We need a five-axis servo take-out robot for customers with injection moulding machines of 160 to 320 t. Today an operator opens the gate, reaches in and pulls out the part and the sprue, and no two cycles take the same time. One arm should take the part and turn it from upright to face down. The other should take the sprue, which weighs up to 1 kg and is up to 8 mm thick. The part and its gripping tool together weigh up to 8 kg. Both arms need 1500 mm of travel across the machine, 520 mm along its axis and 950 mm down. We want no more than 2.2 s in the open mould and 6.5 s for a dry cycle.

It comes on its own stand, bolted to the floor, for shows and trial rooms, and the robot has to unbolt from the stand. Nothing may reach above 2.8 m, because of crane beams. With the arm right down I want 250 mm free under the bare tool plate. It has to lie across a lorry, 2.45 m inside, and our hoist takes 400 kg for robot and stand together.

Supply is single-phase 220 V, 2.91 kW at most, plus shop air at 0.6 MPa. Machine signals come by a EUROMAP 67 lead. A stop on either side has to stop the robot, and the arms must stay up when the power goes. It works in a fenced cell, in a dry hall with some dust. We expect to sell 300 a year. It's a mid-priced product, so cost matters, but not ahead of cycle time.

## Design

**Sharing out the seconds**

I start with the cycle, because it sizes every drive. In the mould I allow 0.6 s down, 0.3 s across to the part, 0.15 s to grip, 0.3 s to draw off and 0.6 s up, which is 1.95 s. Then come 1.1 s of traverse, 0.5 s to lay the part down, 0.5 s to rise, 1.1 s back and 0.4 s to line up again. The whole cycle is 5.55 s.

At a top speed of 2 m/s, 1500 mm in 1.1 s leaves 0.35 s for each ramp, or 5.7 m/s². The longest crosswise move is 210 mm in 0.3 s, which takes 4 × 0.21 / 0.3² = 9.3 m/s².

**Getting 950 mm of stroke under a crane beam**

A one-piece arm is the simplest. But its upper guide block ends 1877 mm above the floor, and the arm must still fill that block when it is 950 mm lower. Raised, it would reach at least 1877 + 950 = 2827 mm, which is too high. So each arm is telescopic. The first stage moves 475 mm. An endless belt on it is clamped to the slide on one run and to the second stage on the other, so the second stage moves twice as far. One motor drives both stages. The highest point is now the bend of the runner arm's cable chain, at about 2500 mm.

The arms could stand side by side along the traverse, each on its own crosswise frame. That adds a second 280 mm frame to the carriage, and the beam grows from 2203 mm over its caps to 2483 mm, too long for the lorry. I put them in line on one pair of rails instead, with one fixed belt for both slides. The price is that each arm gets its full 520 mm only while the other stands at its own end, and in normal running they never come closer than 150 mm.

**Motors that pull themselves along**

A rack would need grease above the parts. A circulating belt with its motor on the beam's end would be twice as long and stretch more. I fix an open HTD 5M belt at both ends and let the motor ride along, with two idlers wrapping the belt round its pulley. On the lifts it is the other way round: the belt is fixed to the first stage and moves past the motor. All five servo axes have 5:1 planetary reducers, and at 3000 rpm they give 2 m/s on the traverse and 1.5 m/s on the others, so 3 m/s at the tip of an arm.

- Traverse: I estimate 115 kg moving, so 115 × 5.7 = 656 N in the ramps. Four ramps of 0.35 s in 5.55 s give 329 N rms. A 750 W motor with a 40-tooth pulley gives 2.39 × 5 × 0.95 / 0.0318 = 357 N rated and three times that at peak. A 400 W motor would give 190 N.
- Crosswise: the loaded product slide is about 41 kg and needs 380 N. A 400 W motor on 30 teeth gives 253 N rated and 759 N peak.
- Lift: about 8 kg moves with the first stage and 13 kg with the second, load included. The second stage counts double at the belt, so holding takes about 330 N. The sharpest rise, 6.2 m/s² at the first stage, brings it to about 700 N, and the whole cycle, fully loaded, to about 395 N rms. A 750 W motor gives 476 N rated and 1428 N peak. Its 4 N m brake holds 4 × 5 / 0.02387 = 838 N.

The wrist needs only two positions, so an air cylinder does it with less weight than a sixth servo. Bore 32 at 0.6 MPa pushes 483 N on a 25 mm lever, about 12 N m at the ends. The sprue gripper is a bought finger cylinder with serrated C45 jaws that open 10 mm.

**Everything hangs off one side**

With both arms out, the moving parts put about 680 N m round the traverse beam. That calls for a closed section. A steel tube 150 × 100 × 5 has a torsion constant of 7.9 × 10⁶ mm⁴. With the carriage at the far end, 550 mm past the last base bolt, and no help counted from the leg, it twists 0.0006 rad, or 0.5 mm at the outer arm. An open channel with the same walls would twist hundreds of times as far.

Two size 20 rails, 100 mm apart, take the moment as a couple of 6.8 kN, about 3.4 kN a block. They sit on steel pads that are welded to the beam and then ground, because a tube's face is not flat enough. Ten M10 bolts hold the beam to the base, and a 10 mm backing plate inside it carries their heads' load out to the side walls.

The two crosswise beams are 6063 extrusions, a box with a lip that hides the guide and, on one of them, carries the belt. Together they sag about 0.6 mm under both loaded arms. Aluminium keeps them near 12 kg the pair, where steel would be 35 kg, and the traverse has to accelerate them.

The stand has two 100 × 200 × 4 tubes between 20 mm plates, and a levelling leg under the beam's far end. With 10 mm walls the columns alone would add about 48 kg and break the hoist's limit. The arms would tip the stand: about 54 kg·m beyond the floor plate's edge, against 35 kg·m from what stands still. Six resin anchors hold the pedestal and four hold the leg.

**Made for 300 a year**

At this volume I design for laser, press brake, saw, mill and lathe. Plates are flat profiles with drilled and tapped holes, and covers are single bent sheets. Dies pay only for the extrusions, and a mould only for the ABS beam caps. The uprights, lift plates and first stages are the same for both arms. Motors, reducers, guides, belts, chains, valves, switches and the drive controller are bought.

**Leads, air and stops**

One wide chain follows the carriage, a narrow one follows each slide and another each lift. The lines to each hand run down inside the second stage, with a hanging loop that gives the telescope its 475 mm. The control box sits on the base, and the carriage and both slides have an earth wire each.

The pendant's stop button and the machine's stop are in series on two channels, which feed a safety relay. Either one withdraws the permission to close the mould and has all five drives brake. The relay is set to wait 0.5 s before it cuts the power and sets both brakes, because the traverse needs 2 / 5.7 = 0.35 s to stop and would coast if it were cut off at once. It opens two contactors in series, as a single one can weld shut. Relay and second contactor make the control box 560 mm long, where 500 mm would do without them.

**Putting it together**

The base is bolted to the anchored pedestal, then the beam goes on and the leg is levelled under it. Rails, carriage and crosswise frame follow, with their belts. Each arm is built on the bench with its belts and cover, and hung on its slide as a unit. Then come its drives, chains and hand, then the control box and the wiring, and the beam caps last. A motor comes off by four flange screws and one hub screw, with its reducer and belt left in place. An arm has to be pinned up before its lift motor comes off, because the brake is in the motor.

**Check against the brief**

- Strokes 1500, 520 and 950 mm: reached, but only from buffer to buffer, so the crosswise and lift rails must grow by the room that soft limits need, and the far traverse stop must move out on its rails. Whether 520 mm in turn is enough has still to be asked. For both arms at once the crosswise rails must be 520 mm longer.
- Upright to face down: met, the wrist turns through 90 degrees.
- Part and tool, 8 kg: the drives and brake carry it. The wrist limits where it may sit. At rest the load's centre can be 150 mm from the pivot, but when the arm starts upward at 10 m/s² only about 75 mm. A deeper load needs a gentler lift. To be tested.
- Sprue, 1 kg and 8 mm: the opening is met at 10 mm, the grip is to be tested.
- Times: 1.95 s and 5.55 s on paper, to be tested. The traverse has only 8% in hand on rated force, before friction and before the slides' shock absorbers, which it will have to carry. If they use that up, its ramps can take some of the 0.95 s left in the cycle.
- Height 2.8 m: met, about 2.5 m.
- Under the tool plate 250 mm: met, at least 310 mm while it turns.
- Length 2.45 m: met, 2203 mm, to be checked again with the shock absorbers.
- Mass 400 kg: about 360 kg by estimate, without the shock absorbers and longer beams. To be weighed with them.
- Unbolts from the stand: met, by four M16 and two M10. Carrying the beam without the leg needs its own check. On machines of 160 to 320 t the foot, tapped M16 at 150 × 100 mm, needs an adapter plate, not yet drawn.
- 220 V, 2.91 kW: the five motors add up to 3050 W, but the worst moment is both lifts rising, at most 2 × 700 × 1.5 = 2100 W before losses. To be tested, as is the control box's cooling.
- Air at 0.6 MPa: not shown. The wrist's 483 N leaves nothing for losses in regulator, valves and tubes. They have to be worked out, and may call for a larger bore.
- EUROMAP 67: missed as yet. The 19-pole socket takes the basic signals only through an adapting lead, whose plug and pin plan have still to be worked out. The 19 poles don't suffice: 12 for signals, 4 for the two channels on which EUROMAP 67 offers the machine's stop, 4 for the two on which it takes the robot's, and 2 for the permission to close the mould make 22. So a larger socket has to be chosen, and the pendant's button needs two more contacts to stop the machine. The safety level has to be assessed.
- Stop from either side: partly met. The pendant's button brakes all five drives before it cuts them. On paper the traverse runs on for 2² / (2 × 5.7) = 0.35 m, and how far it and the slides really run has to be tested. The machine's stop does the same, but has to wait for the adapting lead.
- Arms stay up without power: met, 838 N against 330 N. The brakes act through the belts, so a broken belt drops a stage. For whoever works under an arm or takes off its lift motor, an 8 mm pin locks both stages to the slide. It goes in from behind, through the upright and the first stage into the second, with the arm right up and the drives off. The holes' play can leave the second stage hanging on the doubling belt, where it counts double. Across the 30 mm between upright and first stage that bends the pin with (8 + 2 × 13) × 9.81 × 30 / 50.3 = 199 N/mm², a little over half of what C45 yields at. Two such pins, 135 mm long under the head and with a red flag each, are to come loose with the robot, but aren't in the model yet. The doubling belt's two eccentrics have to be turned equally far, the upper one to lift its pulley and the lower one to lower its own, or the holes don't line up.
- Dust: the traverse rails lie open and rely on the blocks' wipers. The control box's air slots still need a filter. To be tested.
- Fenced cell: belts and arms run open, so it needs a fence at shows too. The gate's signal reaches only the controller's inputs. It must enter the safety relay on two channels, with 4 more poles for them in the larger socket, 26 in all.
- Cost: not costed. Bought and made parts have to be priced before release.

One more weak spot: the end buffers take jog speed only. Soft limits keep full speed away from them in normal running, and in a stop the drives brake before they are cut. But when the power fails the traverse and the slides coast, so the ends need shock absorbers for full speed, 115 × 2² / 2 = 230 J on the traverse and still to be worked out for the slides. They may lengthen the crosswise beams, where the slides have only a 20 mm buffer between them, and the traverse beam, which has 247 mm to spare in the lorry. The model that follows has neither the longer rails nor the shock absorbers, nor the adapting lead with its larger socket and the button's two more contacts, and each of them holds up its release.

design.py (build123d, millimetres) builds the pieces and their assembly, and ends with product, the parts list, where each made piece names the folder of its shop programs. Its other words: bodies: what moves as one, the first standing still; joins: how the copies of a body hold; joints: a tree, each at 0 in the pose drawn; stops: copies that meet at the end of a range; loops: pins that close a linkage; couples: gears, screws, belts and cables; cables: drawn only; order: each copy with the way it comes from, and how far; show: about six seconds of the product at work; stands: false if it is held, hung or bolted down; mounted: what a wall, door or bench holds; yearly: how many are made in a year; spec: the ratings, loads, sizes and flows of such a product; drives: what moves each axis; tools: tool points with their payload. Part 1 of 4:

FILE: design.py
"""Five-axis servo take-out robot for injection moulding machines, with two telescopic arms, on its show stand."""
import math
from contextlib import contextmanager
from functools import cache

from build123d import *


# ---------------------------------------------------------------- strokes and pose
TRAVERSE, CROSSWISE, VERTICAL = 1500, 520, 950
CARRIAGE_X = -10
PRODUCT_Y, RUNNER_Y = -686, -305
PRODUCT_OUT, RUNNER_IN = -850, -180  # the arms' outermost and innermost places
ARM_GAP = RUNNER_IN - CROSSWISE - PRODUCT_OUT  # least distance between the arms
PRODUCT_DOWN = 210  # how far the product arm's first stage stands below its top

# ---------------------------------------------------------------- stand
PLATE_T, PLATE_L, PLATE_W, PLATE_R = 20, 580, 280, 30
COLUMN_X, COLUMN_L, COLUMN_W, COLUMN_H, COLUMN_WALL = 160, 100, 200, 1000, 4
PEDESTAL_H = COLUMN_H + 2 * PLATE_T
FLOOR_ANCHORS = [(x, y) for x in (-255, 0, 255) for y in (-118, 118)]
LEG_X, LEG_SIZE, LEG_WALL, LEG_PLATE_T = 1555, 80, 3, 12
LEG_FLANGE_Z, LEG_HEAD_Z, LEG_PLATE_L, LEG_PLATE_W = 90, 1413, 196, 156
GUSSET_W, GUSSET_H, GUSSET_T = 56, 190, 6
FOOT_L, FOOT_W = 290, 270
FOOT_ANCHORS = [(x, y) for x in (-120, 120) for y in (-110, 110)]
STUDS = [(x, y) for x in (-78, 78) for y in (-59, 59)]
STUD_L, JACK_L, JACKS = 170, 90, [(0, -59), (0, 59)]

# ---------------------------------------------------------------- base and traverse beam
BASE_W, BASE_WALL, BASE_TOP_T = 146, 6, 15
BASE_Z0, BASE_Z1 = PEDESTAL_H + PLATE_T, 1435
BASE_FOOT_X, BASE_TOP_X = (-188, 178), (-95, 1000)
BASE_HEEL, BASE_NECK, BASE_TOE = (-182, BASE_Z0), (-90, BASE_Z1), (171, BASE_Z0)
BASE_THROAT, BASE_CHIN, BASE_NOSE = (202, 1203), (950, 1363), (991, BASE_Z1)
BASE_EYES, BASE_EYE_D = [(300, 1384), (665, 1384)], 40
BEAM_X0, BEAM_X1, BEAM_W, BEAM_H, BEAM_WALL = -210, 1755, 150, 100, 5
BEAM_Z0 = BASE_Z1 + BASE_TOP_T
BEAM_Z1 = BEAM_Z0 + BEAM_H
RAIL_Y, PAD_W, PAD_T, ANCHOR_L, ANCHOR_H = 50, 30, 10, 45, 45
PAD_X0, PAD_X1, RAIL_Z = BEAM_X0 + ANCHOR_L, BEAM_X1 - ANCHOR_L, BEAM_Z1 + PAD_T
CAP_L, CAP_LAP, CAP_WALL, CAP_PLAY = 165, 46, 3, 1.3
BACKING_X, BACKING_W, BACKING_T = (-40, 960), 126, 10
BUMPER_L, BUMPER_W, BUMPER_H, RAIL_BUMPER_W, RAIL_BUMPER_H = 16, 34, 18, 20, 12

# ---------------------------------------------------------------- guides, belts, drives
# Profile rails 15 and 20: width, height, waist, screw, hole, counterbore, its depth.
RAIL = {15: (15, 15, 11, 4, 4.5, 7.5, 5.3), 20: (20, 17.5, 14.6, 5, 6, 9.5, 8.5)}
# Their blocks: height, gap, width, length, steel length, hole pitch along and across, thread depth.
BLOCK = {15: (28, 4.3, 34, 61.4, 39.4, 26, 26, 5), 20: (30, 4.6, 44, 77.5, 50.5, 36, 32, 6)}
RAIL_PITCH = 60
# HTD 5M belt: pitch, back outside the pitch line, land inside it, tooth depth.
BELT_PITCH, BELT_BACK, BELT_LAND, TOOTH = 5, 1.17, 0.57, 1.9
BELT_T = BELT_BACK + BELT_LAND
IDLER_D, IDLER_W, IDLER_REACH, BEARING_W, BEARING_SEAT = 36, 27, 13, 8, 25.99  # the seat is 26 M6
SHIM_T, COLLAR_D, SPACER_D, NOSE_L = 1, 24, 14.5, 1.5
SEAT_DEPTH = BEARING_W + SHIM_T
NIP = 0.15  # the tensioned belt presses on its idlers
REDUCER_FACE, DRIVE_PLATE_T, RATIO = 39, 12, 5  # the face is measured from the belt's middle
# Planetary reducers: length, pilot, bolt circle, screw, output shaft's length, its diameter, key width.
REDUCER = {60: (95, 40, 52, 5, 35, 14, 5), 80: (100, 60, 70, 6, 40, 20, 6)}
# Servo motor flanges: pilot, bolt circle, screw, shaft, shaft length.
MOTOR = {60: (50, 70, 4, 14, 30), 80: (70, 90, 5, 19, 35)}
# Drives: frame, motor length, pulley teeth, belt width, pulley axis to the belt's back.
DRIVE = {"Traverse": (80, 110, 40, 25, 63), "Crosswise": (60, 91, 30, 20, 53), "Lift": (80, 141, 30, 25, 74)}
GRIP_L, GRIP_W, GRIP_T, GRIP_PLATE_T = 50, 28, 13, 4
GRIP_TAIL, GRIP_TAIL_H, GRIP_RELIEF = 16, 7, 3.2  # the tension screw pulls on the tail, in line with the cords
GRIP_HOLES, GROOVE_W, GROOVE_DEPTH = (12.5, 37.5), 3.2, 2.1

# ---------------------------------------------------------------- carriage and crosswise frame; origin on top of the carriage plate
CARRIAGE_L, CARRIAGE_W, CARRIAGE_T = 280, 210, 20
CARRIAGE_Z = RAIL_Z + BLOCK[20][0] + CARRIAGE_T
TRAVERSE_BLOCK_X, TRAVERSE_BELT_Y, TRAVERSE_AXIS_Z = 100.25, -7, 22
TRAVERSE_BELT_X0, TRAVERSE_BELT_L = -140, 1825
TRAVERSE_LAND_Z = CARRIAGE_Z + TRAVERSE_AXIS_Z - DRIVE["Traverse"][4] - BELT_T
TRAVERSE_PLATE_Y = TRAVERSE_BELT_Y + REDUCER_FACE - DRIVE_PLATE_T
CROSS_X0, CROSS_X1, CROSS_LIP, CROSS_SEAT, CROSS_H = 90, 140, 12, 46, 85
CROSS_Y0, CROSS_Y1, CROSS_RAIL_X, END_PLATE_T = -1040, 105, 108, 25
CROSS_BELT_X, CROSS_BELT_Z, CROSS_BELT_Y0, CROSS_BELT_L = 135, 103, -977, 930
FOOT_T, CROSS_ANCHOR_GAP, CROSS_ANCHOR_WALL = 6, 9, 10  # of the two pieces that hold the crosswise belt
BOW_T, GUARD_X, SHEET_T = 15, 172, 2
SWITCH_Y, SWITCH_L = (-28, 24), 60

# ---------------------------------------------------------------- slides; drawn for the runner arm, y = 0 on the arm, z as on the carriage
SLIDE_X, SLIDE_Y0, SLIDE_Y1, SLIDE_T = 125, -65, 185, 12
SLIDE_Z0 = CROSS_SEAT + BLOCK[15][0]
SLIDE_Z1 = SLIDE_Z0 + SLIDE_T
SLIDE_BLOCKS_Y, CROSS_DRIVE_Y, HOUSING_FOOT_Z, HOUSING_TOP = (-30, 130), 15, SLIDE_Z1 + 19, 185
CROSS_DRIVE_X = CROSS_BELT_X - DRIVE["Crosswise"][4]
LIFT_BELT_X, LIFT_BELT_Y, LIFT_AXIS_Z = 6, 56, 160
LIFT_AXIS_Y, LIFT_PLATE_X = LIFT_BELT_Y + DRIVE["Lift"][4], LIFT_BELT_X + REDUCER_FACE - DRIVE_PLATE_T
LIFT_BLOCKS_Z, UPRIGHT_T, UPRIGHT_FOOT = (128.75, 228.25), 25, 115
POSTS, POST_L = [(192, 130), (192, 182), (88, 246)], 120  # the last only backs the hood
HOOD_Y, HOOD_Z, HOOD_DEPTH, COVER_T = (70, 210), (118, 256), 75, 1.5
HOOD_X = LIFT_PLATE_X + DRIVE_PLATE_T + POST_L
DECK_T = 6
LOCK_Y, LOCK_Z = 15, 174  # a loose pin of 8 locks the raised arm here, in the gap between its guide blocks

# ---------------------------------------------------------------- arms; z = 0 under the first stage
ARM_L, ARM_TOP_Z, END_T, ARM_FACE_X, ARM_W = 860, -20, 16, 40, 80
STAGE_X0, STAGE_X1, STAGE_W = -68, -26, 46
UPRIGHT_X = STAGE_X0 - BLOCK[20][0]
LIFT_RAIL_Z = (LIFT_BLOCKS_Z[0] - BLOCK[20][3] / 2 - ARM_TOP_Z, LIFT_BLOCKS_Z[1] + BLOCK[20][3] / 2 - ARM_TOP_Z + VERTICAL / 2)
LIFT_BELT_Z0, LIFT_BELT_L = 40, 780
TUBE_X0, TUBE_D, TUBE_W, TUBE_TOP = STAGE_X1 + BLOCK[15][0], 32, 44, 800
TUBE_X = TUBE_X0 + TUBE_D / 2
TUBE_BOTTOM, TUBE_RAIL_L = {"Product": -80, "Runner": 105}, {"Product": 800, "Runner": 680}
TUBE_BLOCKS_Z = (156, 231)
LOOP_X, LOOP_Y, LOOP_W, LOOP_TEETH, LOOP_Z = -47, 45.5, 15, 20, (60, 815)
LOOP_R = LOOP_TEETH * BELT_PITCH / (2 * math.pi)
ECCENTRIC, ECCENTRIC_D, ECCENTRIC_HEX, HUB_HALF = 1.5, 15, 22, LOOP_W / 2 + 3.1  # each pulley turns on an eccentric
JOURNAL_D, JOURNAL_L = ECCENTRIC_D - 0.02, 2 * HUB_HALF - 0.1
CLAMP_L, CLAMP_T, CLAMP_Y, CLAMP_HOLE_Y = 30, 6, 15.5, 11.5
SLIDE_CLAMP_Z, STAGE_CLAMP_Z = UPRIGHT_FOOT + CLAMP_L / 2, 765
DOG_Z, DOG_L, DOG_W, DOG_T = 120, 30, 12, 10

# ---------------------------------------------------------------- wrist and gripper; origin under the second stage
WRIST_SIZE, WRIST_W, WRIST_TOP, WRIST_BOTTOM, CHEEK_T, CHEEK_GAP = 60, 54, 22, -23, 6, 48
SPIGOT_D, SPIGOT_PLAY, SOCKET_W = 31.4, 0.1, TUBE_W + 1  # the extrusion is milled to size between the wrist's screws
CYLINDER_SIZE, CYLINDER_L, CYLINDER_HOLES, CYLINDER_PORTS = 47, 94, 32.5, [(8, -22), (-8, -85)]
PIVOT_Y, PIVOT_Z, WRIST_STROKE, LINK_L, LINK_T, EYE_W = -25, -200, 50, 37, 4, 9
# Pins: diameter, grip, and the diameter and width of the clip's groove.
LINK_PIN, PIVOT_PIN = (8, EYE_W + 2 * LINK_T + 0.4, 6, 0.8), (10, CHEEK_GAP + 2 * CHEEK_T + 0.2, 8, 1.3)
LEVER_Y, LEVER_Z = PIVOT_Y + WRIST_STROKE / 2, PIVOT_Z - WRIST_STROKE / 2  # the lever swings 45 degrees each way
EYE_Z = LEVER_Z + math.sqrt(LINK_L**2 - LEVER_Y**2)
TOOL_OFFSET, TOOL_W, TOOL_H, TOOL_T, TOOL_DROP = 18, 60, 70, 8, 4
TOOL_Y, TUBE_EXIT_Z = PIVOT_Y - TOOL_OFFSET - TOOL_T / 2, 42
ADAPTER_T, FINGER_H, JAW_H, JAW_GAP = 12, 42, 40, 10
BITE_COUNT, BITE_PITCH, BITE_DEPTH = 6, 3, 1.2
BITE_Z = -ADAPTER_T - FINGER_H - 6 - JAW_H + BITE_PITCH

# ---------------------------------------------------------------- cable chains: pitch, height, width
LINK = {"Wide": (50, 35, 76), "Narrow": (35, 25, 34)}
# The clamps at their ends: link, and the width and height of the bundle.
BUNDLE = {"Traverse": ("Wide", 51.6, 12.7), "Crosswise": ("Narrow", 19.1, 12.7), "Lift": ("Narrow", 19.1, 4.1)}
SOLE = 2  # an end link stands so far off its plate
JUNCTION_Z, JUNCTION_H, JUNCTION_T, FLANGE_HOLE_Z = 250, 90, 28, 122
NOTCH_W, NOTCH_L, NOTCH_RISE, LEAD_ASIDE = 18, 20, 5, 12  # room between the runner's deck and the product arm's switch
TRAVERSE_CHAIN_X, TRAVERSE_CHAIN_Y = 985, 150
LIFT_CHAIN_X, LIFT_CHAIN_FOOT = {"Runner": -147, "Product": -185}, 195
CROSS_CHAIN_X, CROSS_CHAIN_Y = {"Runner": -162, "Product": -222}, {"Runner": 86, "Product": 100}

# ---------------------------------------------------------------- control box behind the base, and pendant
BOX_X0, BOX_X1, BOX_Z0, BOX_Z1, BOX_DEPTH = -210, 350, 1215, 1430, 170
BOX_Y = BASE_W / 2
BOARD_AT, BOARD_L, BOARD_W, BOARD_T = (262, 1385), 110, 70, 1.6
BOARD_HOLES = [(x, y) for x in (-50, 50) for y in (-30, 30)]
TERMINALS = {"controller": (-27, 27), "brakes": (1, 27), "supply": (20, 27), "fan": (35, 27), "stop": (-30, -27), "pendant": (-8, -27), "machine": (20, -27)}
EARTH_AT, LID_EARTH_AT, BASE_EARTH_AT = (181, 1275), (300, 1320), (420, 1370)
LUG_L, LUG_RISE, EARTH_GRIP = 16, 2.7, 1.3  # a ring terminal on its lock washer
PENDANT_X, PENDANT_Z, PENDANT_L, PENDANT_H, PENDANT_T = 535, 1178, 320, 230, 50

# ---------------------------------------------------------------- holes for cables, each with a rubber bush: diameter, wall
BUSH = {"Loom": (24, DRIVE_PLATE_T), "Tube": (16, DRIVE_PLATE_T), "Deck": (20, DECK_T), "Hand": (14, 4)}

X, Y, Z = Vector(1, 0, 0), Vector(0, 1, 0), Vector(0, 0, 1)
CUT, LEAD_IN = Mode.SUBTRACT, 0.5
SIDE = {"Runner": 1, "Product": -1}  # the side of each arm on which its lift drive lies
PITCH = {3: 0.5, 4: 0.7, 5: 0.8, 6: 1, 8: 1.25, 10: 1.5, 12: 1.75, 16: 2}
CLEAR = {3: 3.4, 4: 4.5, 5: 5.5, 6: 6.6, 8: 9, 10: 11, 12: 13.5, 16: 17.5}
COUNTERBORE = {4: 8, 5: 9.5, 6: 11, 8: 14}
HEAD = {3: (5.5, 2.5), 4: (7, 3), 5: (8.5, 4), 6: (10, 5), 8: (13, 6), 10: (16, 8), 16: (24, 14)}
NUT = {4: (7, 3.2), 6: (10, 5.2), 8: (13, 6.8), 16: (24, 14.8)}
THIN_NUT = {6: 3, 8: 4}


# ================================================================ features
def outline(*corners):
    """A face through (u, v) corners; a third number rounds that corner."""
    with BuildSketch() as sketch:
        Polygon(*[c[:2] for c in corners], align=None)
        for u, v, *radius in corners:
            if radius and radius[0]:
                fillet(sketch.vertices().sort_by_distance((u, v, 0))[0], radius[0])
    return sketch.sketch


def rect(u0, u1, v0, v1, radius=0):
    return outline((u0, v0, radius), (u1, v0, radius), (u1, v1, radius), (u0, v1, radius))


def disc(d, u=0, v=0):
    return Pos(u, v) * Face(Wire.make_circle(d / 2))


def hexagon(flats):
    return outline(*[(flats / math.sqrt(3) * math.cos(k * math.pi / 3), flats / math.sqrt(3) * math.sin(k * math.pi / 3)) for k in range(6)])


def folded(points, t, radius=None):
    """The section of a bent sheet that lies to the left of the line through points."""
    radius, line = radius or t, [Vector(*p) for p in points]
    lefts = [Z.cross((b - a).normalized()) for a, b in zip(line, line[1:])]
    near, far = [], []
    for p, a, b in zip(line, lefts[:1] + lefts, lefts + lefts[-1:]):
        q, turn = p + (a + b) * (t / (1 + a.dot(b))), a.cross(b).Z
        bent = abs(turn) > 1e-6
        near.append((p.X, p.Y, bent * (radius + t * (turn > 0))))
        far.append((q.X, q.Y, bent * (radius + t * (turn < 0))))
    return outline(*near, *far[::-1])


def prism(axis, start, end, face, mode=Mode.ADD):
    """Extrudes a face along X (drawn in y, z), Y (x, z) or Z (x, y)."""
    plane = Plane.YZ if axis == X else Plane.XZ if axis == Y else Plane.XY
    extrude(Pos(axis * start) * (plane * face), amount=end - start, dir=axis, mode=mode)


def slab(x0, x1, y0, y1, z0, z1, mode=Mode.ADD):
    with Locations(((x0 + x1) / 2, (y0 + y1) / 2, (z0 + z1) / 2)):
        Box(abs(x1 - x0), abs(y1 - y0), abs(z1 - z0), mode=mode)


def rods(d, length, points, way=Z, mode=Mode.ADD):
    with Locations(*[Plane(p, z_dir=way).location for p in points]):
        Cylinder(d / 2, length, align=(Align.CENTER, Align.CENTER, Align.MIN), mode=mode)


def holes(d, depth, points, way=Z):
    rods(d, depth, points, way, CUT)


def turned(*profile):
    """Revolves (radius, z) corners about z."""
    revolve(Plane.XZ * outline(*profile), Axis.Z)


def bore(d, length, at, way):
    """A fitted hole with a lead-in at each end."""
    r, plane = d / 2, Plane(at, z_dir=way)
    section = outline((0, 0), (r + LEAD_IN, 0), (r, LEAD_IN), (r, length - LEAD_IN), (r + LEAD_IN, length), (0, length))
    revolve(plane * (Plane.XZ * section), Axis(at, way), mode=CUT)


def drilled(d, depth, at, way):
    """A blind hole that ends in the drill's point."""
    section = outline((0, 0), (d / 2, 0), (d / 2, depth), (0, depth + 0.3 * d))
    revolve(Plane(at, z_dir=way) * (Plane.XZ * section), Axis(at, way), mode=CUT)


def on_circle(d, z=0):
    return [(sx * d / math.sqrt(8), sy * d / math.sqrt(8), z) for sx in (-1, 1) for sy in (-1, 1)]


def handed(part, arm):
    """The product arm's pieces are mirror images of the runner arm's."""
    return part if SIDE[arm] > 0 else mirror(part, Plane.XZ)


class Screws:
    """Like screws, all set with thread-locker: their heads bear at seats, and their shanks pass through grip along way into a thread."""

    def __init__(self, d, length, seats, way, grip, sunk=0, button=False):
        self.d, self.length, self.way, self.grip, self.sunk, self.button = d, length, way, grip, sunk, button
        self.seats = [Vector(*p) for p in seats]

    def moved(self, *places):
        ways = (places[0] * Pos(self.way)).position - places[0].position
        return Screws(self.d, self.length, [(at * Pos(p)).position for at in places for p in self.seats], ways, self.grip, self.sunk, self.button)

    def sided(self, arm):
        flip = lambda p: Vector(p.X, p.Y * SIDE[arm], p.Z)
        return Screws(self.d, self.length, map(flip, self.seats), flip(self.way), self.grip, self.sunk, self.button)

    def mouths(self, further=0):
        return [Plane(p + self.way * (self.grip + further), z_dir=self.way).location for p in self.seats]

    def clear_behind(self, wall):
        holes(CLEAR[self.d], wall, [at.position for at in self.mouths()], self.way)

    def clear(self):
        holes(CLEAR[self.d], self.grip, self.seats, self.way)
        if self.sunk:
            holes(COUNTERBORE[self.d], self.sunk, self.seats, -self.way)

    def tap(self, through=None):
        mouths, pitch = [p + self.way * self.grip for p in self.seats], PITCH[self.d]
        depth = math.ceil(self.length - self.grip + 1.5 * pitch)
        holes(self.d, through or depth, mouths, self.way)
        if not through:
            holes(round(self.d - pitch, 1), depth + math.ceil(2 * pitch), mouths, self.way)


def rail_holes(start, end):
    count = int((end - start - 14) // RAIL_PITCH) + 1
    return [(start + end) / 2 + RAIL_PITCH * (k - (count - 1) / 2) for k in range(count)]


def rail_screws(size, stations, length):
    _, height, _, d, _, _, sink = RAIL[size]
    return Screws(d, length, [(s, 0, height - sink) for s in stations], -Z, height - sink)


def block_screws(size, length, grip, sunk=0):
    height, *_, along, across, _ = BLOCK[size]
    return Screws(RAIL[size][3], length, [(i * along / 2, j * across / 2, height + grip) for i in (-1, 1) for j in (-1, 1)], -Z, grip, sunk)


def frame(origin, x, z):
    return Plane(origin, x_dir=x, z_dir=z).location


def pitch_radius(drive):
    return DRIVE[drive][2] * BELT_PITCH / (2 * math.pi)


def idler_places(drive):
    """A drive is drawn about its pulley, with z toward the motor and the belt's straight run along x, at -y."""
    return [(s * (pitch_radius(drive) + BELT_BACK + IDLER_D / 2), IDLER_D / 2 - DRIVE[drive][4] - NIP) for s in (-1, 1)]


def idler_screws(drive):
    """M10 axles, which clamp bearings, spacer and collar to a steel plate: 2000 N at 27 is 54 N m, and the collar lifts at 63."""
    length, way = (30, -Z) if drive == "Crosswise" else (40, Z)
    return Screws(10, length + 10, [Vector(*p) - way * IDLER_REACH for p in idler_places(drive)], way, length)


def reducer_screws(size):
    _, _, circle, d, *_ = REDUCER[size]
    return Screws(d, 20, on_circle(circle, REDUCER_FACE - DRIVE_PLATE_T), Z, DRIVE_PLATE_T)


def drive_seat(drive, at):
    """Pilot bore and screw holes for a reducer."""
    size = DRIVE[drive][0]
    face = at * Pos(0, 0, REDUCER_FACE)
    bore(REDUCER[size][1], DRIVE_PLATE_T, face.position, -Plane(at).z_dir)
    reducer_screws(size).moved(at).clear()


class Chain:
    """A cable chain. It starts at its fixed end along x, and turns through 180 degrees toward z in so many hinges."""

    def __init__(self, link, count, hinges, bend):
        self.link, self.count, self.hinges, self.bend = link, count, hinges, bend
        self.pitch, self.height, self.width = LINK[link]
        self.places = [Pos()]
        for angle in self.angles(0):
            self.places.append(self.places[-1] * Pos(self.pitch, 0, 0) * Rot(0, -angle, 0))
        self.rise = self.height / 2 + SOLE  # of its pins, over a plate
        self.end = (self.places[-1] * Pos(self.pitch / 2, 0, 0)).position  # the middle of the moving end

    def angles(self, travel):
        start = self.bend + travel / (2 * self.pitch)
        return [180 / self.hinges * max(0, min(k + 1, start + self.hinges) - max(k, start)) for k in range(1, self.count)]

    def screws(self):
        """The two screws of an end link, from inside it into a plate, or through a tray into nuts."""
        return Screws(4, 10, [(self.pitch / 2, s * self.width / 5, 2.5 - self.height / 2) for s in (-1, 1)], -Z, 2.5 + SOLE, button=True)


# ================================================================ frames and screw patterns
CARRIAGE = Pos(CARRIAGE_X, 0, CARRIAGE_Z)
SLIDE = {"Runner": CARRIAGE * Pos(0, RUNNER_Y, 0), "Product": CARRIAGE * Pos(0, PRODUCT_Y, 0)}
DOWN = {"Runner": 0, "Product": PRODUCT_DOWN}
TRAVERSE_DRIVE = frame((0, TRAVERSE_BELT_Y, TRAVERSE_AXIS_Z), -X, Y)
GEARING_TURN = {"Traverse": Rot(0, 0, 180)}  # so that the key for its hub comes from above
CROSS_DRIVE = {arm: frame((CROSS_DRIVE_X, s * CROSS_DRIVE_Y, CROSS_BELT_Z), Y, Z) for arm, s in SIDE.items()}
LIFT_DRIVE = {arm: frame((LIFT_BELT_X, s * LIFT_AXIS_Y, LIFT_AXIS_Z), -Z * s, X) for arm, s in SIDE.items()}

LEG_TOP = LEG_HEAD_Z + LEG_PLATE_T
LEG_BOLTS = Screws(10, 30, [(LEG_X, y, LEG_HEAD_Z) for y in (-54, 54)], Z, LEG_PLATE_T)
BASE_BOLTS = Screws(16, 40, [(x, y, PEDESTAL_H - PLATE_T) for x in (-75, 75) for y in (-50, 50)], Z, PLATE_T)
BEAM_BOLTS = Screws(10, 30, [(x, y, BEAM_Z0 + BEAM_WALL + BACKING_T) for x in (-20, 220, 460, 700, 940) for y in (-18, 18)], -Z, BEAM_WALL + BACKING_T)
TRAVERSE_RAIL_X0 = CARRIAGE_X - TRAVERSE_BLOCK_X - BLOCK[20][3] / 2
TRAVERSE_STOP_X = 2 * CARRIAGE_X - TRAVERSE_RAIL_X0 + TRAVERSE + BUMPER_L / 2
TRAVERSE_STATIONS = [TRAVERSE_STOP_X - RAIL_PITCH * k for k in range(-1, 30)]
TRAVERSE_RAILS = [Pos(0, y, RAIL_Z) for y in (-RAIL_Y, RAIL_Y)]
TRAVERSE_BLOCKS = [Pos(x, y, RAIL_Z - CARRIAGE_Z) for x in (-TRAVERSE_BLOCK_X, TRAVERSE_BLOCK_X) for y in (-RAIL_Y, RAIL_Y)]
TRAVERSE_BLOCK_SCREWS = block_screws(20, 20, 14.5, 5.5).moved(*TRAVERSE_BLOCKS)
BUMPER_SCREW = Screws(5, 16, [(0, 0, 6.5)], -Z, 6.5, BUMPER_H - 6.5)
ANCHORS = [frame((BEAM_X0 + ANCHOR_L, 0, BEAM_Z1), -X, Z), frame((BEAM_X1 - ANCHOR_L, 0, BEAM_Z1), X, Z)]
ANCHOR_SCREWS = Screws(8, 30, [(ANCHOR_L / 2, y, 18) for y in (-45, 45)], -Z, 18, ANCHOR_H - 18)
ANCHOR_PULL_Z = TRAVERSE_LAND_Z + BELT_LAND - BEAM_Z1
CAPS = [frame((BEAM_X0 + CAP_LAP, 0, BEAM_Z0 + BEAM_H / 2), -X, Z), frame((BEAM_X1 - CAP_LAP, 0, BEAM_Z0 + BEAM_H / 2), X, Z)]
CAP_SCREWS = Screws(4, 10, [(20, y, -BEAM_H / 2 - 3.5) for y in (-40, 40)], Z, 3.5, button=True)
DOG_SCREWS = Screws(4, 12, [(x, 0, 5.5) for x in (-8, 8)], -Z, 5.5, 4.5)
SWITCH_X, SWITCH_Z = (CROSS_X1 + GUARD_X) / 2 - 3, BEAM_Z1 + DOG_T + 2 - CARRIAGE_Z
TRAVERSE_DOGS = [Pos(CARRIAGE_X + SWITCH_X + run, y, BEAM_Z1) for run, y in zip((0, TRAVERSE), SWITCH_Y)]
GRIP_SCREWS = Screws(5, 16, [(x, 0, BELT_T + GRIP_PLATE_T) for x in GRIP_HOLES], -Z, BELT_T + GRIP_PLATE_T)

TRAVERSE_CHAIN = Chain("Wide", 25, 5, 1.5)
LUG_T, LUG_Z = 6, -CARRIAGE_T
TRAVERSE_CHAIN_AT = Pos(TRAVERSE_CHAIN_X, TRAVERSE_CHAIN_Y, CARRIAGE_Z + LUG_Z + TRAVERSE_CHAIN.rise - TRAVERSE_CHAIN.end.Z)
TRAY_Z, TRAY_X = TRAVERSE_CHAIN_AT.position.Z - TRAVERSE_CHAIN.rise, (TRAVERSE_CHAIN_X - 20, 1700)
TRAY_SCREWS = Screws(5, 8, [(x, BEAM_W / 2 + SHEET_T, BEAM_Z0 + 30) for x in (1030, 1345, 1660)], -Y, SHEET_T, button=True)
LUG_SCREWS = Screws(5, 16, [(x, 92, LUG_Z - LUG_T) for x in (56, 80)], Z, LUG_T)
TRAVERSE_PLATE_SCREWS = Screws(6, 35, [(x, TRAVERSE_PLATE_Y + DRIVE_PLATE_T / 2, 22) for x in (-70, 70)], -Z, 22)
CROSS_BEAM_SCREWS = [Screws(8, 20, [(s * x, y, -11) for s in (-1, 1) for x in (105, 121)], Z, 11, 9) for y in (-86, 86)]
END_SCREWS = Screws(5, 25, [(s * (CROSS_X1 - 6.5), CROSS_Y0 - 12, z) for s in (-1, 1) for z in (14, CROSS_H - 14)], Y, 12, END_PLATE_T - 12)
CROSS_RAIL_Y = (PRODUCT_OUT - SLIDE_BLOCKS_Y[1] - BLOCK[15][3] / 2, RUNNER_IN + SLIDE_BLOCKS_Y[1] + BLOCK[15][3] / 2)
CROSS_RAILS = [frame((x, 0, CROSS_SEAT), Y, Z) for x in (-CROSS_RAIL_X, CROSS_RAIL_X)]
CROSS_RAIL_SCREWS = rail_screws(15, rail_holes(*CROSS_RAIL_Y), 16).moved(*CROSS_RAILS)
CROSS_BUMPERS = [at * Pos(y, 0, 0) for y in (CROSS_RAIL_Y[0] - BUMPER_L / 2, CROSS_RAIL_Y[1] + BUMPER_L / 2) for at in CROSS_RAILS]
CROSS_BELT_ENDS = [frame((CROSS_BELT_X + BELT_T, CROSS_BELT_Y0 + run, CROSS_BELT_Z), way, -X) for run, way in ((0, Y), (CROSS_BELT_L, -Y))]
CROSS_ANCHOR_Y = CROSS_BELT_Y0 + CROSS_BELT_L + GRIP_TAIL + CROSS_ANCHOR_GAP
BELT_FOOT_SCREWS, CROSS_ANCHOR_SCREWS = (Screws(6, 16, [(CROSS_X1 - CROSS_LIP / 2, y + run, CROSS_H + FOOT_T) for run in (0, 13)], -Z, FOOT_T) for y in (CROSS_BELT_Y0 - 21, CROSS_ANCHOR_Y + 24))
GUARD_SCREWS = Screws(4, 8, [(CROSS_X1 + SHEET_T, y, 76) for y in (-170, 28)], -X, SHEET_T, button=True)
BOW_SCREWS = Screws(6, 25, [(CROSS_X1 + BOW_T, y, z) for y, z in ((52, 31), (94, 31), (73, 53))], -X, BOW_T)
CROSS_CHAIN = {"Runner": Chain("Narrow", 17, 4, 3.5), "Product": Chain("Narrow", 17, 4, 6.5)}
CROSS_TRAY_Z = SLIDE_Z1 - 2 * CROSS_CHAIN["Runner"].rise - CROSS_CHAIN["Runner"].end.Z
CROSS_CHAIN_AT = {arm: frame((CROSS_CHAIN_X[arm], SLIDE[arm].position.Y + CROSS_CHAIN_Y[arm] + chain.end.X, CROSS_TRAY_Z + chain.rise), -Y, Z) for arm, chain in CROSS_CHAIN.items()}
CROSS_TRAY_Y = (-890, -120)
CROSS_TRAY_SCREWS = Screws(4, 8, [(-CROSS_X1 - SHEET_T, y, 22) for y in (-870, -630, -390, -150)], X, SHEET_T, button=True)

SLIDE_BLOCKS = [at * Pos(y, 0, 0) for at in CROSS_RAILS for y in SLIDE_BLOCKS_Y]
SLIDE_BLOCK_SCREWS = block_screws(15, 12, 7.5, 4.5).moved(*SLIDE_BLOCKS)
UPRIGHT_SCREWS = Screws(6, 40, [(x, -55, UPRIGHT_FOOT) for x in (-116.5, -104.5)], -Z, UPRIGHT_FOOT - SLIDE_Z1)
SLIDE_CLAMP_SCREWS = Screws(6, 70, [(x, LOOP_Y, UPRIGHT_FOOT + CLAMP_L) for x in (-116.5, -104.5)], -Z, UPRIGHT_FOOT + CLAMP_L - SLIDE_Z1)
LIFT_BLOCKS = [frame((STAGE_X0, 0, z), Z, -X) for z in LIFT_BLOCKS_Z]
LIFT_BLOCK_SCREWS = block_screws(20, 30, UPRIGHT_T).moved(*LIFT_BLOCKS)
LIFT_PLATE_SCREWS = Screws(6, 25, [(LIFT_PLATE_X + DRIVE_PLATE_T / 2, y, SLIDE_Z0) for y in (92, 130, 168)], Z, SLIDE_T)
HOUSING_SCREWS = Screws(6, 30, [(x, CROSS_DRIVE_Y + y, HOUSING_FOOT_Z) for x in (60, 78) for y in (-53, 53)], -Z, HOUSING_FOOT_Z - SLIDE_Z1)
DECK_SCREWS = Screws(5, 16, [(-108, y, SLIDE_Z1 + DECK_T) for y in (76, 96)], -Z, DECK_T)
VALVE_SCREWS = Screws(4, 20, [(LIFT_PLATE_X, LIFT_AXIS_Y + y, 230) for y in (-25, 25)], X, DRIVE_PLATE_T)
POST_SCREWS = Screws(5, 25, [(LIFT_PLATE_X, *p) for p in POSTS], X, DRIVE_PLATE_T)
HOOD_SCREWS = Screws(5, 12, [(HOOD_X + COVER_T, *p) for p in POSTS[:2]], -X, COVER_T, button=True)
ARM_SWITCH = (UPRIGHT_X, -31, ARM_TOP_Z + DOG_Z)
LOOM_HOLE, TUBE_HOLE = (182, 222), (80, 228)  # in the lift plate
SLIDE_BUFFER = (60, SLIDE_Y0, SLIDE_Z0 + SLIDE_T / 2)

LIFT_RAIL = frame((STAGE_X0, 0, 0), Z, -X)
LIFT_RAIL_SCREWS = rail_screws(20, rail_holes(*LIFT_RAIL_Z), 16).moved(LIFT_RAIL)
LIFT_BUMPERS = [LIFT_RAIL * Pos(z, 0, 0) for z in (LIFT_RAIL_Z[0] - BUMPER_L / 2, LIFT_RAIL_Z[1] + BUMPER_L / 2)]
TUBE_BLOCKS = [frame((TUBE_X0, 0, z), Z, -X) for z in TUBE_BLOCKS_Z]
TUBE_BLOCK_SCREWS = block_screws(15, 40, 35.5, 6.5).moved(*TUBE_BLOCKS)
STAGE_END_SCREWS = [Screws(5, 30, [(x, y, z) for x in (STAGE_X0 + 6, STAGE_X1 - 6) for y in (-17, 17)], way, END_T) for z, way in ((0, Z), (ARM_L, -Z))]
ARM_COVER_SCREWS = Screws(4, 10, [(ARM_FACE_X, y, z) for y in (-30, 30) for z in (END_T / 2, ARM_L - END_T / 2)], -X, COVER_T, button=True)
LOOP_AXLES = Screws(8, 90, [(LOOP_X + ECCENTRIC, LOOP_Y + HUB_HALF + 2, z) for z in LOOP_Z], -Y, LOOP_Y + HUB_HALF + 2 - STAGE_W / 2)
LINES_Y, LINES_Z, LINES_X, LINES_SIZE = 29.5, ARM_L - 27, -14, 8.3  # where the hand's four lines pass the first stage
LINE_CLIP = {arm: frame((STAGE_X0 + 5.5, -s * STAGE_W / 2, LINES_Z), -Z, -Y * s) for arm, s in SIDE.items()}
LINE_CLIP_SCREW = Screws(4, 8, [(14, 0, 1.5)], -Z, 1.5, button=True)
ARM_DOG = frame((STAGE_X0 + DOG_W / 2, -STAGE_W / 2, DOG_Z), Z, -Y)
LIFT_CHAIN = {"Runner": Chain("Narrow", 29, 6, 18.5), "Product": Chain("Narrow", 22, 5, 15.5 - PRODUCT_DOWN / LINK["Narrow"][0] / 2)}
LIFT_CHAIN_END = LIFT_CHAIN_FOOT - LINK["Narrow"][0] / 2 + LIFT_CHAIN["Runner"].end.X - ARM_TOP_Z
MOVING_LEG_Y = STAGE_W / 2 + DECK_T + LIFT_CHAIN["Runner"].rise
LIFT_CHAIN_Y = {arm: MOVING_LEG_Y - s * LIFT_CHAIN[arm].end.Z for arm, s in SIDE.items()}
FLANGE_Y = {arm: LIFT_CHAIN_Y[arm] - s * (LIFT_CHAIN[arm].rise + DECK_T) for arm, s in SIDE.items()}
JUNCTION = {arm: frame((LIFT_CHAIN_X[arm], FLANGE_Y[arm], JUNCTION_Z), Z, -Y * s) for arm, s in SIDE.items()}
JUNCTION_SCREWS = Screws(4, 10, [(x, 0, 4.5) for x in (-22, 38)], -Z, 4.5, JUNCTION_T - 4.5)
LIFT_CHAIN_AT = {arm: frame((LIFT_CHAIN_X[arm], LIFT_CHAIN_Y[arm], LIFT_CHAIN_FOOT - LINK["Narrow"][0] / 2), Z, Y * s) for arm, s in SIDE.items()}
CHAIN_ARM_Z, CHAIN_ARM_H = {"Runner": LIFT_CHAIN_END, "Product": 795}, 34
CHAIN_ARM_THROAT = JUNCTION_Z + JUNCTION_H / 2 + 8 - ARM_TOP_Z + VERTICAL / 2  # 8 over the junction box, with the stage fully down
CHAIN_ARM_SCREWS = {arm: Screws(4, 12, [(STAGE_X0 + 5, STAGE_W / 2 + DECK_T, root + z) for z in (-10, 10)], -Y, DECK_T, button=True) for arm, root in CHAIN_ARM_Z.items()}
TUBE_RAIL = frame((TUBE_X0, 0, TUBE_TOP - 5), Z, -X)
TUBE_RAIL_SCREWS = {arm: rail_screws(15, rail_holes(-length, 0), 16).moved(TUBE_RAIL) for arm, length in TUBE_RAIL_L.items()}
STAGE_CLAMP_SCREWS = Screws(4, 16, [(x, TUBE_W / 2 + 7, STAGE_CLAMP_Z + z) for x in (TUBE_X0 + 4, TUBE_X0 + TUBE_D - 4) for z in (-10, 10)], -Y, 7)
CLAMP_SCREWS = Screws(4, 14, [(0, y, -CLAMP_T) for y in (-CLAMP_HOLE_Y, CLAMP_HOLE_Y)], Z, CLAMP_T + BELT_T)
SLIDE_CLAMP = frame((LOOP_X - LOOP_R + BELT_LAND, LOOP_Y, SLIDE_CLAMP_Z), Z, -X)
STAGE_CLAMP = frame((LOOP_X + LOOP_R - BELT_LAND, LOOP_Y, STAGE_CLAMP_Z), Z, X)

WRIST_SCREWS = [Screws(5, 25, [(s * WRIST_SIZE / 2, y, WRIST_TOP / 2) for y in (-6, 6)], -X * s, (WRIST_SIZE - SPIGOT_D) / 2) for s in (-1, 1)]
CYLINDER_SCREWS = Screws(6, 25, on_circle(CYLINDER_HOLES * math.sqrt(2), -8), -Z, -8 - WRIST_BOTTOM, WRIST_TOP + 8)
CHEEK_SCREWS = [Screws(6, 16, [(s * (CHEEK_GAP / 2 + CHEEK_T), y, WRIST_BOTTOM + 8) for y in (-7, 7)], -X * s, CHEEK_T) for s in (-1, 1)]
TOOL_SCREWS = Screws(5, 10, [(x, PIVOT_Y - TOOL_OFFSET - 2.5, PIVOT_Z + z) for x in (-15, 15) for z in (-14, 14)], Y, 2.5, 5.5)
VACUUM_PORT = frame((-TOOL_W / 2, TOOL_Y, PIVOT_Z), Y, -X)  # level with the pivot, where its tube moves least
ADAPTER_SCREWS = Screws(4, 16, [(x, y, -7.5) for x in (-12, 12) for y in (-17, 17)], Z, 7.5, 4.5)
FINGER_SCREWS = Screws(4, 16, [(x, 0, -ADAPTER_T - 6) for x in (-13, 13)], Z, 6)
JAW_SCREWS = Screws(4, 10, [(x, JAW_GAP / 2 + 10, -ADAPTER_T - FINGER_H - 12) for x in (-4.5, 4.5)], Z, 6)

BOX_SCREWS = Screws(6, 8, [(x, BOX_Y + SHEET_T, z) for x, z in ((-118, 1224), (181, 1224), (-60, 1423), (181, 1423))], -Y, SHEET_T)
LID_SCREWS = Screws(4, 8, [(x, BOX_Y + BOX_DEPTH + COVER_T, z) for x in (BOX_X0 + 12, BOX_X1 - 12) for z in (BOX_Z0 + 25, BOX_Z1 - 25)], -Y, COVER_T, button=True)
# Units in the box: middle in x and z, length, height, depth.
UNITS = {"Drive controller": (30, 1324, 270, 160, 125), "Power supply": (262, 1284, 129, 97, 30)}
UNITS |= {"Contactor": (-123, 1385, 30, 60, 75), "Mains filter": (-123, 1280, 30, 70, 55), "Earth bar": (181, 1345, 12, 50, 14)}
UNITS |= {"Second contactor": (-176, 1386, 45, 58, 75), "Safety relay": (-176, 1280, 23, 100, 115)}
EAR_T, EAR_H = 4, 13
FAN_AT = (BOX_X1 - SHEET_T, BOX_Y + 110, 1365)
FAN_SCREWS = Screws(4, 10, [(BOX_X1, FAN_AT[1] + y, FAN_AT[2] + z) for y, z, _ in on_circle(71.5 * math.sqrt(2))], -X, SHEET_T, button=True)
LOOM_AT, MACHINE_AT = (BOX_X1, BOX_Y + 118, 1288), (BOX_X1, BOX_Y + 55, 1295)
MAINS_AT, PENDANT_LEAD_AT = (BOX_X1, BOX_Y + 128, 1243), (BOX_X1, BOX_Y + 72, 1243)
HOOK_Z, HOOK_W = 1235, 60
HOOK_SCREWS = Screws(5, 8, [(PENDANT_X + x, BOX_Y + SHEET_T, 1320) for x in (-18, 18)], -Y, SHEET_T, button=True)
# Earth points: z stands on the metal, and the lug points along x.
BOX_EARTH = frame((EARTH_AT[0], BOX_Y + SHEET_T, EARTH_AT[1]), -Z, Y)
LID_EARTH = frame((LID_EARTH_AT[0], BOX_Y + BOX_DEPTH, LID_EARTH_AT[1]), -X, -Y)
BASE_EARTH = frame((BASE_EARTH_AT[0], BOX_Y, BASE_EARTH_AT[1]), -Z, Y)
CARRIAGE_EARTH = frame((62, 62, 0), Y, Z)
SLIDE_EARTH = {arm: frame((LIFT_PLATE_X, s * 178, 156), -Z, -X) for arm, s in SIDE.items()}
EARTH_SCREW = Screws(4, 8, [(0, 0, EARTH_GRIP)], -Z, EARTH_GRIP)
REGULATOR_AT = (560, BOX_Y, 1392)
REGULATOR_SCREWS = Screws(5, 8, [(REGULATOR_AT[0] + x, BOX_Y + SHEET_T, REGULATOR_AT[2] + 20) for x in (-28, 28)], -Y, SHEET_T, button=True)


def unit_studs(name):
    x, z, length, height, _ = UNITS[name]
    across = (-length / 2 + 30, length / 2 - 30) if length > 200 else (0,)
    return [(x + u, BOX_Y, z + s * (height / 2 + 8)) for u in across for s in (-1, 1)]


def end_link(chain, at, moving, outer=True):
    """Where an end link lies, with its sole on the outside or the inside of the bend."""
    return at * chain.places[-1 if moving else 0] * Rot(0 if outer else 180, 0, 0)


# ================================================================ stand
def tube_section(width, height, wall):
    return rect(-width / 2, width / 2, -height / 2, height / 2, 2 * wall) - rect(wall - width / 2, width / 2 - wall, wall - height / 2, height / 2 - wall, wall)


def make_floor_plate():
    with BuildPart() as plate:
        prism(Z, 0, PLATE_T, rect(-PLATE_L / 2, PLATE_L / 2, -PLATE_W / 2, PLATE_W / 2, PLATE_R))
        holes(18, PLATE_T, FLOOR_ANCHORS)
        holes(30, PLATE_T, [(-COLUMN_X, 0), (COLUMN_X, 0)])  # vents for the welded columns
    return plate.part


def make_column():
    with BuildPart() as column:
        prism(Z, 0, COLUMN_H, tube_section(COLUMN_L, COLUMN_W, COLUMN_WALL))
    return column.part


def make_pedestal_top():
    with BuildPart() as plate:
        prism(Z, 0, PLATE_T, rect(-PLATE_L / 2, PLATE_L / 2, -PLATE_W / 2, PLATE_W / 2, 10))
        holes(CLEAR[16], PLATE_T, [(p.X, p.Y) for p in BASE_BOLTS.seats])
    return plate.part


def make_foot_plate():
    with BuildPart() as plate:
        prism(Z, 0, PLATE_T, rect(-FOOT_L / 2, FOOT_L / 2, -FOOT_W / 2, FOOT_W / 2, 12))
        holes(18, PLATE_T, FOOT_ANCHORS)
        holes(16, PLATE_T, STUDS)
    return plate.part


def make_leg_flange():
    with BuildPart() as plate:
        prism(Z, 0, LEG_PLATE_T, rect(-LEG_PLATE_L / 2, LEG_PLATE_L / 2, -LEG_PLATE_W / 2, LEG_PLATE_W / 2, 5))
        holes(CLEAR[16], LEG_PLATE_T, STUDS)
        holes(16, LEG_PLATE_T, JACKS)
        holes(20, LEG_PLATE_T, [(0, 0)])  # vent
    return plate.part


def make_leg_tube():
    with BuildPart() as tube:
        prism(Z, 0, LEG_HEAD_Z - LEG_FLANGE_Z - LEG_PLATE_T, tube_section(LEG_SIZE, LEG_SIZE, LEG_WALL))
    return tube.part


def make_gusset():
    with BuildPart() as gusset:
        prism(Z, -GUSSET_T / 2, GUSSET_T / 2, outline((0, 0), (GUSSET_W, 0), (GUSSET_W, 8), (5, GUSSET_H), (0, GUSSET_H)))
    return gusset.part


def make_leg_head():
    with BuildPart() as plate:
        prism(Z, 0, LEG_PLATE_T, rect(-LEG_PLATE_L / 2, LEG_PLATE_L / 2, -68, 68, 5))
        holes(CLEAR[10], LEG_PLATE_T, [(0, p.Y) for p in LEG_BOLTS.seats])
    return plate.part


def make_leg_packer():
    """Welded under the beam, whose wall is too thin for the leg's bolts."""
    with BuildPart() as packer:
        prism(Z, 0, BEAM_Z0 - LEG_TOP, rect(-25, 25, -68, 68, 5))
        holes(LEG_BOLTS.d, BEAM_Z0 - LEG_TOP, [(0, p.Y) for p in LEG_BOLTS.seats])
    return packer.part


# ================================================================ base and traverse beam
def make_base_foot():
    with BuildPart() as foot:
        prism(Z, PEDESTAL_H, BASE_Z0, rect(*BASE_FOOT_X, -BASE_W / 2 - 8, BASE_W / 2 + 8, 5))
        BASE_BOLTS.tap(PLATE_T)
    return foot.part


def base_side(rear):
    with BuildPart() as side:
        y = BASE_W / 2 - BASE_WALL if rear else -BASE_W / 2
        prism(Y, y, y + BASE_WALL, outline(BASE_HEEL, BASE_TOE, (*BASE_THROAT, 45), (*BASE_CHIN, 45), BASE_NOSE, BASE_NECK))
        holes(BASE_EYE_D, BASE_WALL, [(x, y, z) for x, z in BASE_EYES], Y)  # lifting eyes
        if rear:
            for screws in (BOX_SCREWS, HOOK_SCREWS, REGULATOR_SCREWS, EARTH_SCREW.moved(BASE_EARTH)):
                screws.tap(BASE_WALL)
    return side.part


def make_base_front():
    return base_side(False)


def make_base_rear():
    return base_side(True)


def between(a, b, along):
    """The point that lies so far from a toward b."""
    p = Vector(*a) + (Vector(*b) - Vector(*a)).normalized() * along
    return p.X, p.Y


def make_base_back():
    with BuildPart() as back:
        line = [between(BASE_NECK, BASE_HEEL, 0.1), between(BASE_HEEL, BASE_NECK, 1.6)]
        prism(Y, BASE_WALL - BASE_W / 2, BASE_W / 2 - BASE_WALL, folded(line, BASE_WALL))
    return back.part


def make_base_belly():
    """It closes the underside; the column stays open toward the beam's end."""
    with BuildPart() as belly:
        line = [between(BASE_THROAT, BASE_CHIN, 30), BASE_CHIN, between(BASE_NOSE, BASE_CHIN, 3.6)]
        prism(Y, BASE_WALL - BASE_W / 2, BASE_W / 2 - BASE_WALL, folded(line, BASE_WALL, 45 - BASE_WALL))
    return belly.part


def make_base_top():
    with BuildPart() as top:
        prism(Z, BASE_Z1, BEAM_Z0, rect(*BASE_TOP_X, -BEAM_W / 2, BEAM_W / 2, 3))
        BEAM_BOLTS.tap(BASE_TOP_T)
    return top.part


def make_traverse_beam():
    with BuildPart() as beam:
        prism(X, BEAM_X0, BEAM_X1, Pos(0, BEAM_Z0 + BEAM_H / 2) * tube_section(BEAM_W, BEAM_H, BEAM_WALL))
        BEAM_BOLTS.clear()
        holes(20, BEAM_WALL, [(p.X, p.Y, BEAM_Z1) for p in BEAM_BOLTS.seats], -Z)  # for screw and key
        ANCHOR_SCREWS.moved(*ANCHORS).clear_behind(BEAM_WALL)
        for screws in (TRAY_SCREWS, CAP_SCREWS.moved(*CAPS), DOG_SCREWS.moved(*TRAVERSE_DOGS)):
            screws.tap(BEAM_WALL)
    return beam.part


def make_backing_plate():
    """It lies in the beam under the bolts' heads, and holds the thin floor down out to the side walls"""
    with BuildPart() as plate:
        floor = BEAM_Z0 + BEAM_WALL
        prism(Z, floor, floor + BACKING_T, rect(*BACKING_X, -BACKING_W / 2, BACKING_W / 2, 5))
        BEAM_BOLTS.clear()
    return plate.part


def make_rail_pad():
    with BuildPart() as pad:
        slab(PAD_X0, PAD_X1, -PAD_W / 2, PAD_W / 2, -PAD_T, 0)
        holes(5, PAD_T, [(x, 0) for x in (*TRAVERSE_STATIONS, TRAVERSE_RAIL_X0 - BUMPER_L / 2)], -Z)
    return pad.part


def make_belt_anchor():
    with BuildPart() as anchor:
        prism(Z, 0, ANCHOR_H, outline((0, -62, 3), (ANCHOR_L, -62, 12), (ANCHOR_L, 62, 12), (0, 62, 3)))
        fillet(anchor.faces().sort_by(Axis.Z)[-1].edges(), 2)
        ANCHOR_SCREWS.clear()
        Screws(6, 45, [(ANCHOR_L - 18, y, ANCHOR_PULL_Z) for y in (-TRAVERSE_BELT_Y, TRAVERSE_BELT_Y)], -X, ANCHOR_L - 18, 18).clear()
    return anchor.part


def cap_body(inset):
    """Rounded sections along the beam: x, half width, bottom, top, corner radius. The floor is screwed to the tube; sides and roof have play."""
    half, low = BEAM_W / 2 + CAP_WALL + 0.7 + CAP_PLAY, -BEAM_H / 2 - CAP_WALL - 0.7
    high = 2 * CAP_PLAY - low
    rows = [(0, half + 0.1, low - 0.1, high + 0.1, 13), (CAP_LAP + 4, half - 0.7, low + 0.7, high - 0.7, 13), (122, half - 3, low + 4, high - 5, 16)]
    rows += [(138, half - 5, low + 11, high - 7, 18), (152, half - 10, low + 30, high - 10, 20), (161, half - 18, low + 50, high - 15, 18), (CAP_L, half - 30, low + 62, high - 22, 9)]
    shift = lambda x: x - inset * (x > CAP_LAP + 4) * (x - 100) / (CAP_L - 100)
    return [Plane.YZ.offset(shift(x)) * rect(inset - w, w - inset, z0 + inset, z1 - inset, r - inset) for x, w, z0, z1, r in rows]


def cap_notch():
    """It clears the belt anchor."""
    with BuildPart() as notch:
        prism(Z, 40, 60, outline((-1, -67), (CAP_LAP + 1, -66), (CAP_LAP + 1, 66), (-1, 67)))
    return notch.part


def make_beam_cap():
    notch = cap_notch()
    with BuildPart() as cap:
        loft(cap_body(0), ruled=True)
        loft(cap_body(CAP_WALL), ruled=True, mode=CUT)
        add(notch, mode=CUT)
        holes(CLEAR[4], 8, [p - Z for p in CAP_SCREWS.seats], Z)
    return cap.part


def make_dog():
    with BuildPart() as dog:
        slab(-DOG_L / 2, DOG_L / 2, -DOG_W / 2, DOG_W / 2, 0, DOG_T)
        DOG_SCREWS.clear()
    return dog.part


def make_chain_tray():
    with BuildPart() as tray:
        far = TRAVERSE_CHAIN_Y + 45
        prism(X, *TRAY_X, folded([(BEAM_W / 2, BEAM_Z0 + 45), (BEAM_W / 2, TRAY_Z - SHEET_T), (far, TRAY_Z - SHEET_T), (far, TRAY_Z + 16)], SHEET_T))
        TRAY_SCREWS.clear()
        TRAVERSE_CHAIN.screws().moved(end_link(TRAVERSE_CHAIN, TRAVERSE_CHAIN_AT, False)).clear_behind(SHEET_T)
    return tray.part


def toothed(start, count):
    """Grooves for the teeth of a 5M belt, in a face on z = 0."""
    with Locations(*[(start + BELT_PITCH * k, 0, 0) for k in range(count)]):
        Box(GROOVE_W, 80, 2 * GROOVE_DEPTH, mode=CUT)


def grip_face():
    """Grooves and tapped holes for a belt's end; a relief takes the place of the first groove."""
    toothed(2 * BELT_PITCH, GRIP_L // BELT_PITCH - 1)
    slab(-1, BELT_PITCH + GROOVE_W / 2, -40, 40, -GRIP_RELIEF, 0, CUT)
    holes(CLEAR[5], GROOVE_DEPTH, [(x, 0) for x in GRIP_HOLES], -Z)
    holes(5, GRIP_T, [(x, 0) for x in GRIP_HOLES], -Z)

def make_belt_grip():
    with BuildPart() as grip:
        prism(Y, -GRIP_W / 2, GRIP_W / 2, outline((-GRIP_TAIL, -GRIP_T), (GRIP_L, -GRIP_T), (GRIP_L, 0), (-1, 0), (-1, GRIP_TAIL_H), (-GRIP_TAIL, GRIP_TAIL_H)))
        grip_face()
        holes(6, GRIP_TAIL - 1, [(-GRIP_TAIL, 0, BELT_LAND)], X)
    return grip.part


def make_belt_foot():
    """The crosswise belt's fixed outer end, low enough to stay within the nose; y points down."""
    with BuildPart() as foot:
        sole, inner = CROSS_BELT_Z - CROSS_H, CROSS_BELT_X + BELT_T - CROSS_X1 + CROSS_LIP
        prism(Z, -GRIP_T, inner, outline((-28, sole), (-28, sole - FOOT_T), (-1, sole - FOOT_T), (-1, -GRIP_W / 2), (GRIP_L, -GRIP_W / 2), (GRIP_L, sole)))
        slab(-1, GRIP_L, -GRIP_W / 2, sole, 0, inner, CUT)
        grip_face()
        BELT_FOOT_SCREWS.moved(CROSS_BELT_ENDS[0].inverse()).clear()
    return foot.part


def make_grip_plate():
    with BuildPart() as plate:
        prism(Z, BELT_T, BELT_T + GRIP_PLATE_T, rect(0, GRIP_L, -GRIP_W / 2, GRIP_W / 2, 2))
        holes(CLEAR[5], GRIP_PLATE_T, GRIP_SCREWS.seats, -Z)
    return plate.part


def make_idler():
    with BuildPart() as idler:
        r, w, seat = IDLER_D / 2, IDLER_W / 2, BEARING_SEAT / 2
        half = [(11, w - SEAT_DEPTH), (seat, w - SEAT_DEPTH), (seat, w - LEAD_IN), (seat + LEAD_IN, w), (r - 0.5, w), (r, w - 0.5)]  # seats for 6000 bearings
        turned(*half, *[(u, -v) for u, v in half[::-1]])
    return idler.part


def make_bearing_spacer():
    with BuildPart() as sleeve:
        r, length = SPACER_D / 2, IDLER_W - 2 * SEAT_DEPTH
        turned((5.05, 0), (r - 0.3, 0), (r, 0.3), (r, length - 0.3), (r - 0.3, length), (5.35, length), (5.05, length - 0.3))
    return sleeve.part


def collar(grip):
    """It spreads an axle's moment over the plate; its nose bears on the inner ring alone"""
    with BuildPart() as sleeve:
        r, nose, length = COLLAR_D / 2, SPACER_D / 2, grip - IDLER_W + SHIM_T
        turned((5.05, 0), (r - 0.3, 0), (r, 0.3), (r, length - NOSE_L), (nose, length - NOSE_L), (nose, length - 0.3), (nose - 0.3, length), (5.35, length), (5.05, length - 0.3))
    return sleeve.part


def make_long_collar():
    return collar(idler_screws("Lift").grip)


def make_short_collar():
    return collar(idler_screws("Crosswise").grip)


# ================================================================ carriage and crosswise frame
def make_carriage_plate():
    with BuildPart() as plate:
        x, y, y1 = CARRIAGE_L / 2, CARRIAGE_W / 2, TRAVERSE_PLATE_Y + DRIVE_PLATE_T + 1
        window = [(43, y), (43, y1, 3), (64, y1, 5.5), (64, 14, 2), (72, 14, 5.5), (72, -33, 5.5)]  # for the idlers, and for the reducer to lie low
        prism(Z, -CARRIAGE_T, 0, outline((-x, -y, 4), (x, -y, 4), (x, y, 4), *window, *[(-u, *rest) for u, *rest in window[::-1]], (-x, y, 4)))
        TRAVERSE_BLOCK_SCREWS.clear()
        for screws in CROSS_BEAM_SCREWS:
            screws.clear()
        TRAVERSE_PLATE_SCREWS.tap(CARRIAGE_T)
        LUG_SCREWS.tap(CARRIAGE_T)
        EARTH_SCREW.moved(CARRIAGE_EARTH).tap()
    return plate.part


def make_traverse_drive_plate():
    with BuildPart() as plate:
        half = [(60, -38, 4), (60, 0, 3.5), (80, 0), (80, 22), (60, 22, 4), (46, 66, 8)]
        prism(Y, TRAVERSE_PLATE_Y, TRAVERSE_PLATE_Y + DRIVE_PLATE_T, outline(*half, *[(-u, *rest) for u, *rest in half[::-1]]))
        drive_seat("Traverse", TRAVERSE_DRIVE)
        idler_screws("Traverse").moved(TRAVERSE_DRIVE).tap(DRIVE_PLATE_T)
        TRAVERSE_PLATE_SCREWS.clear()
    return plate.part
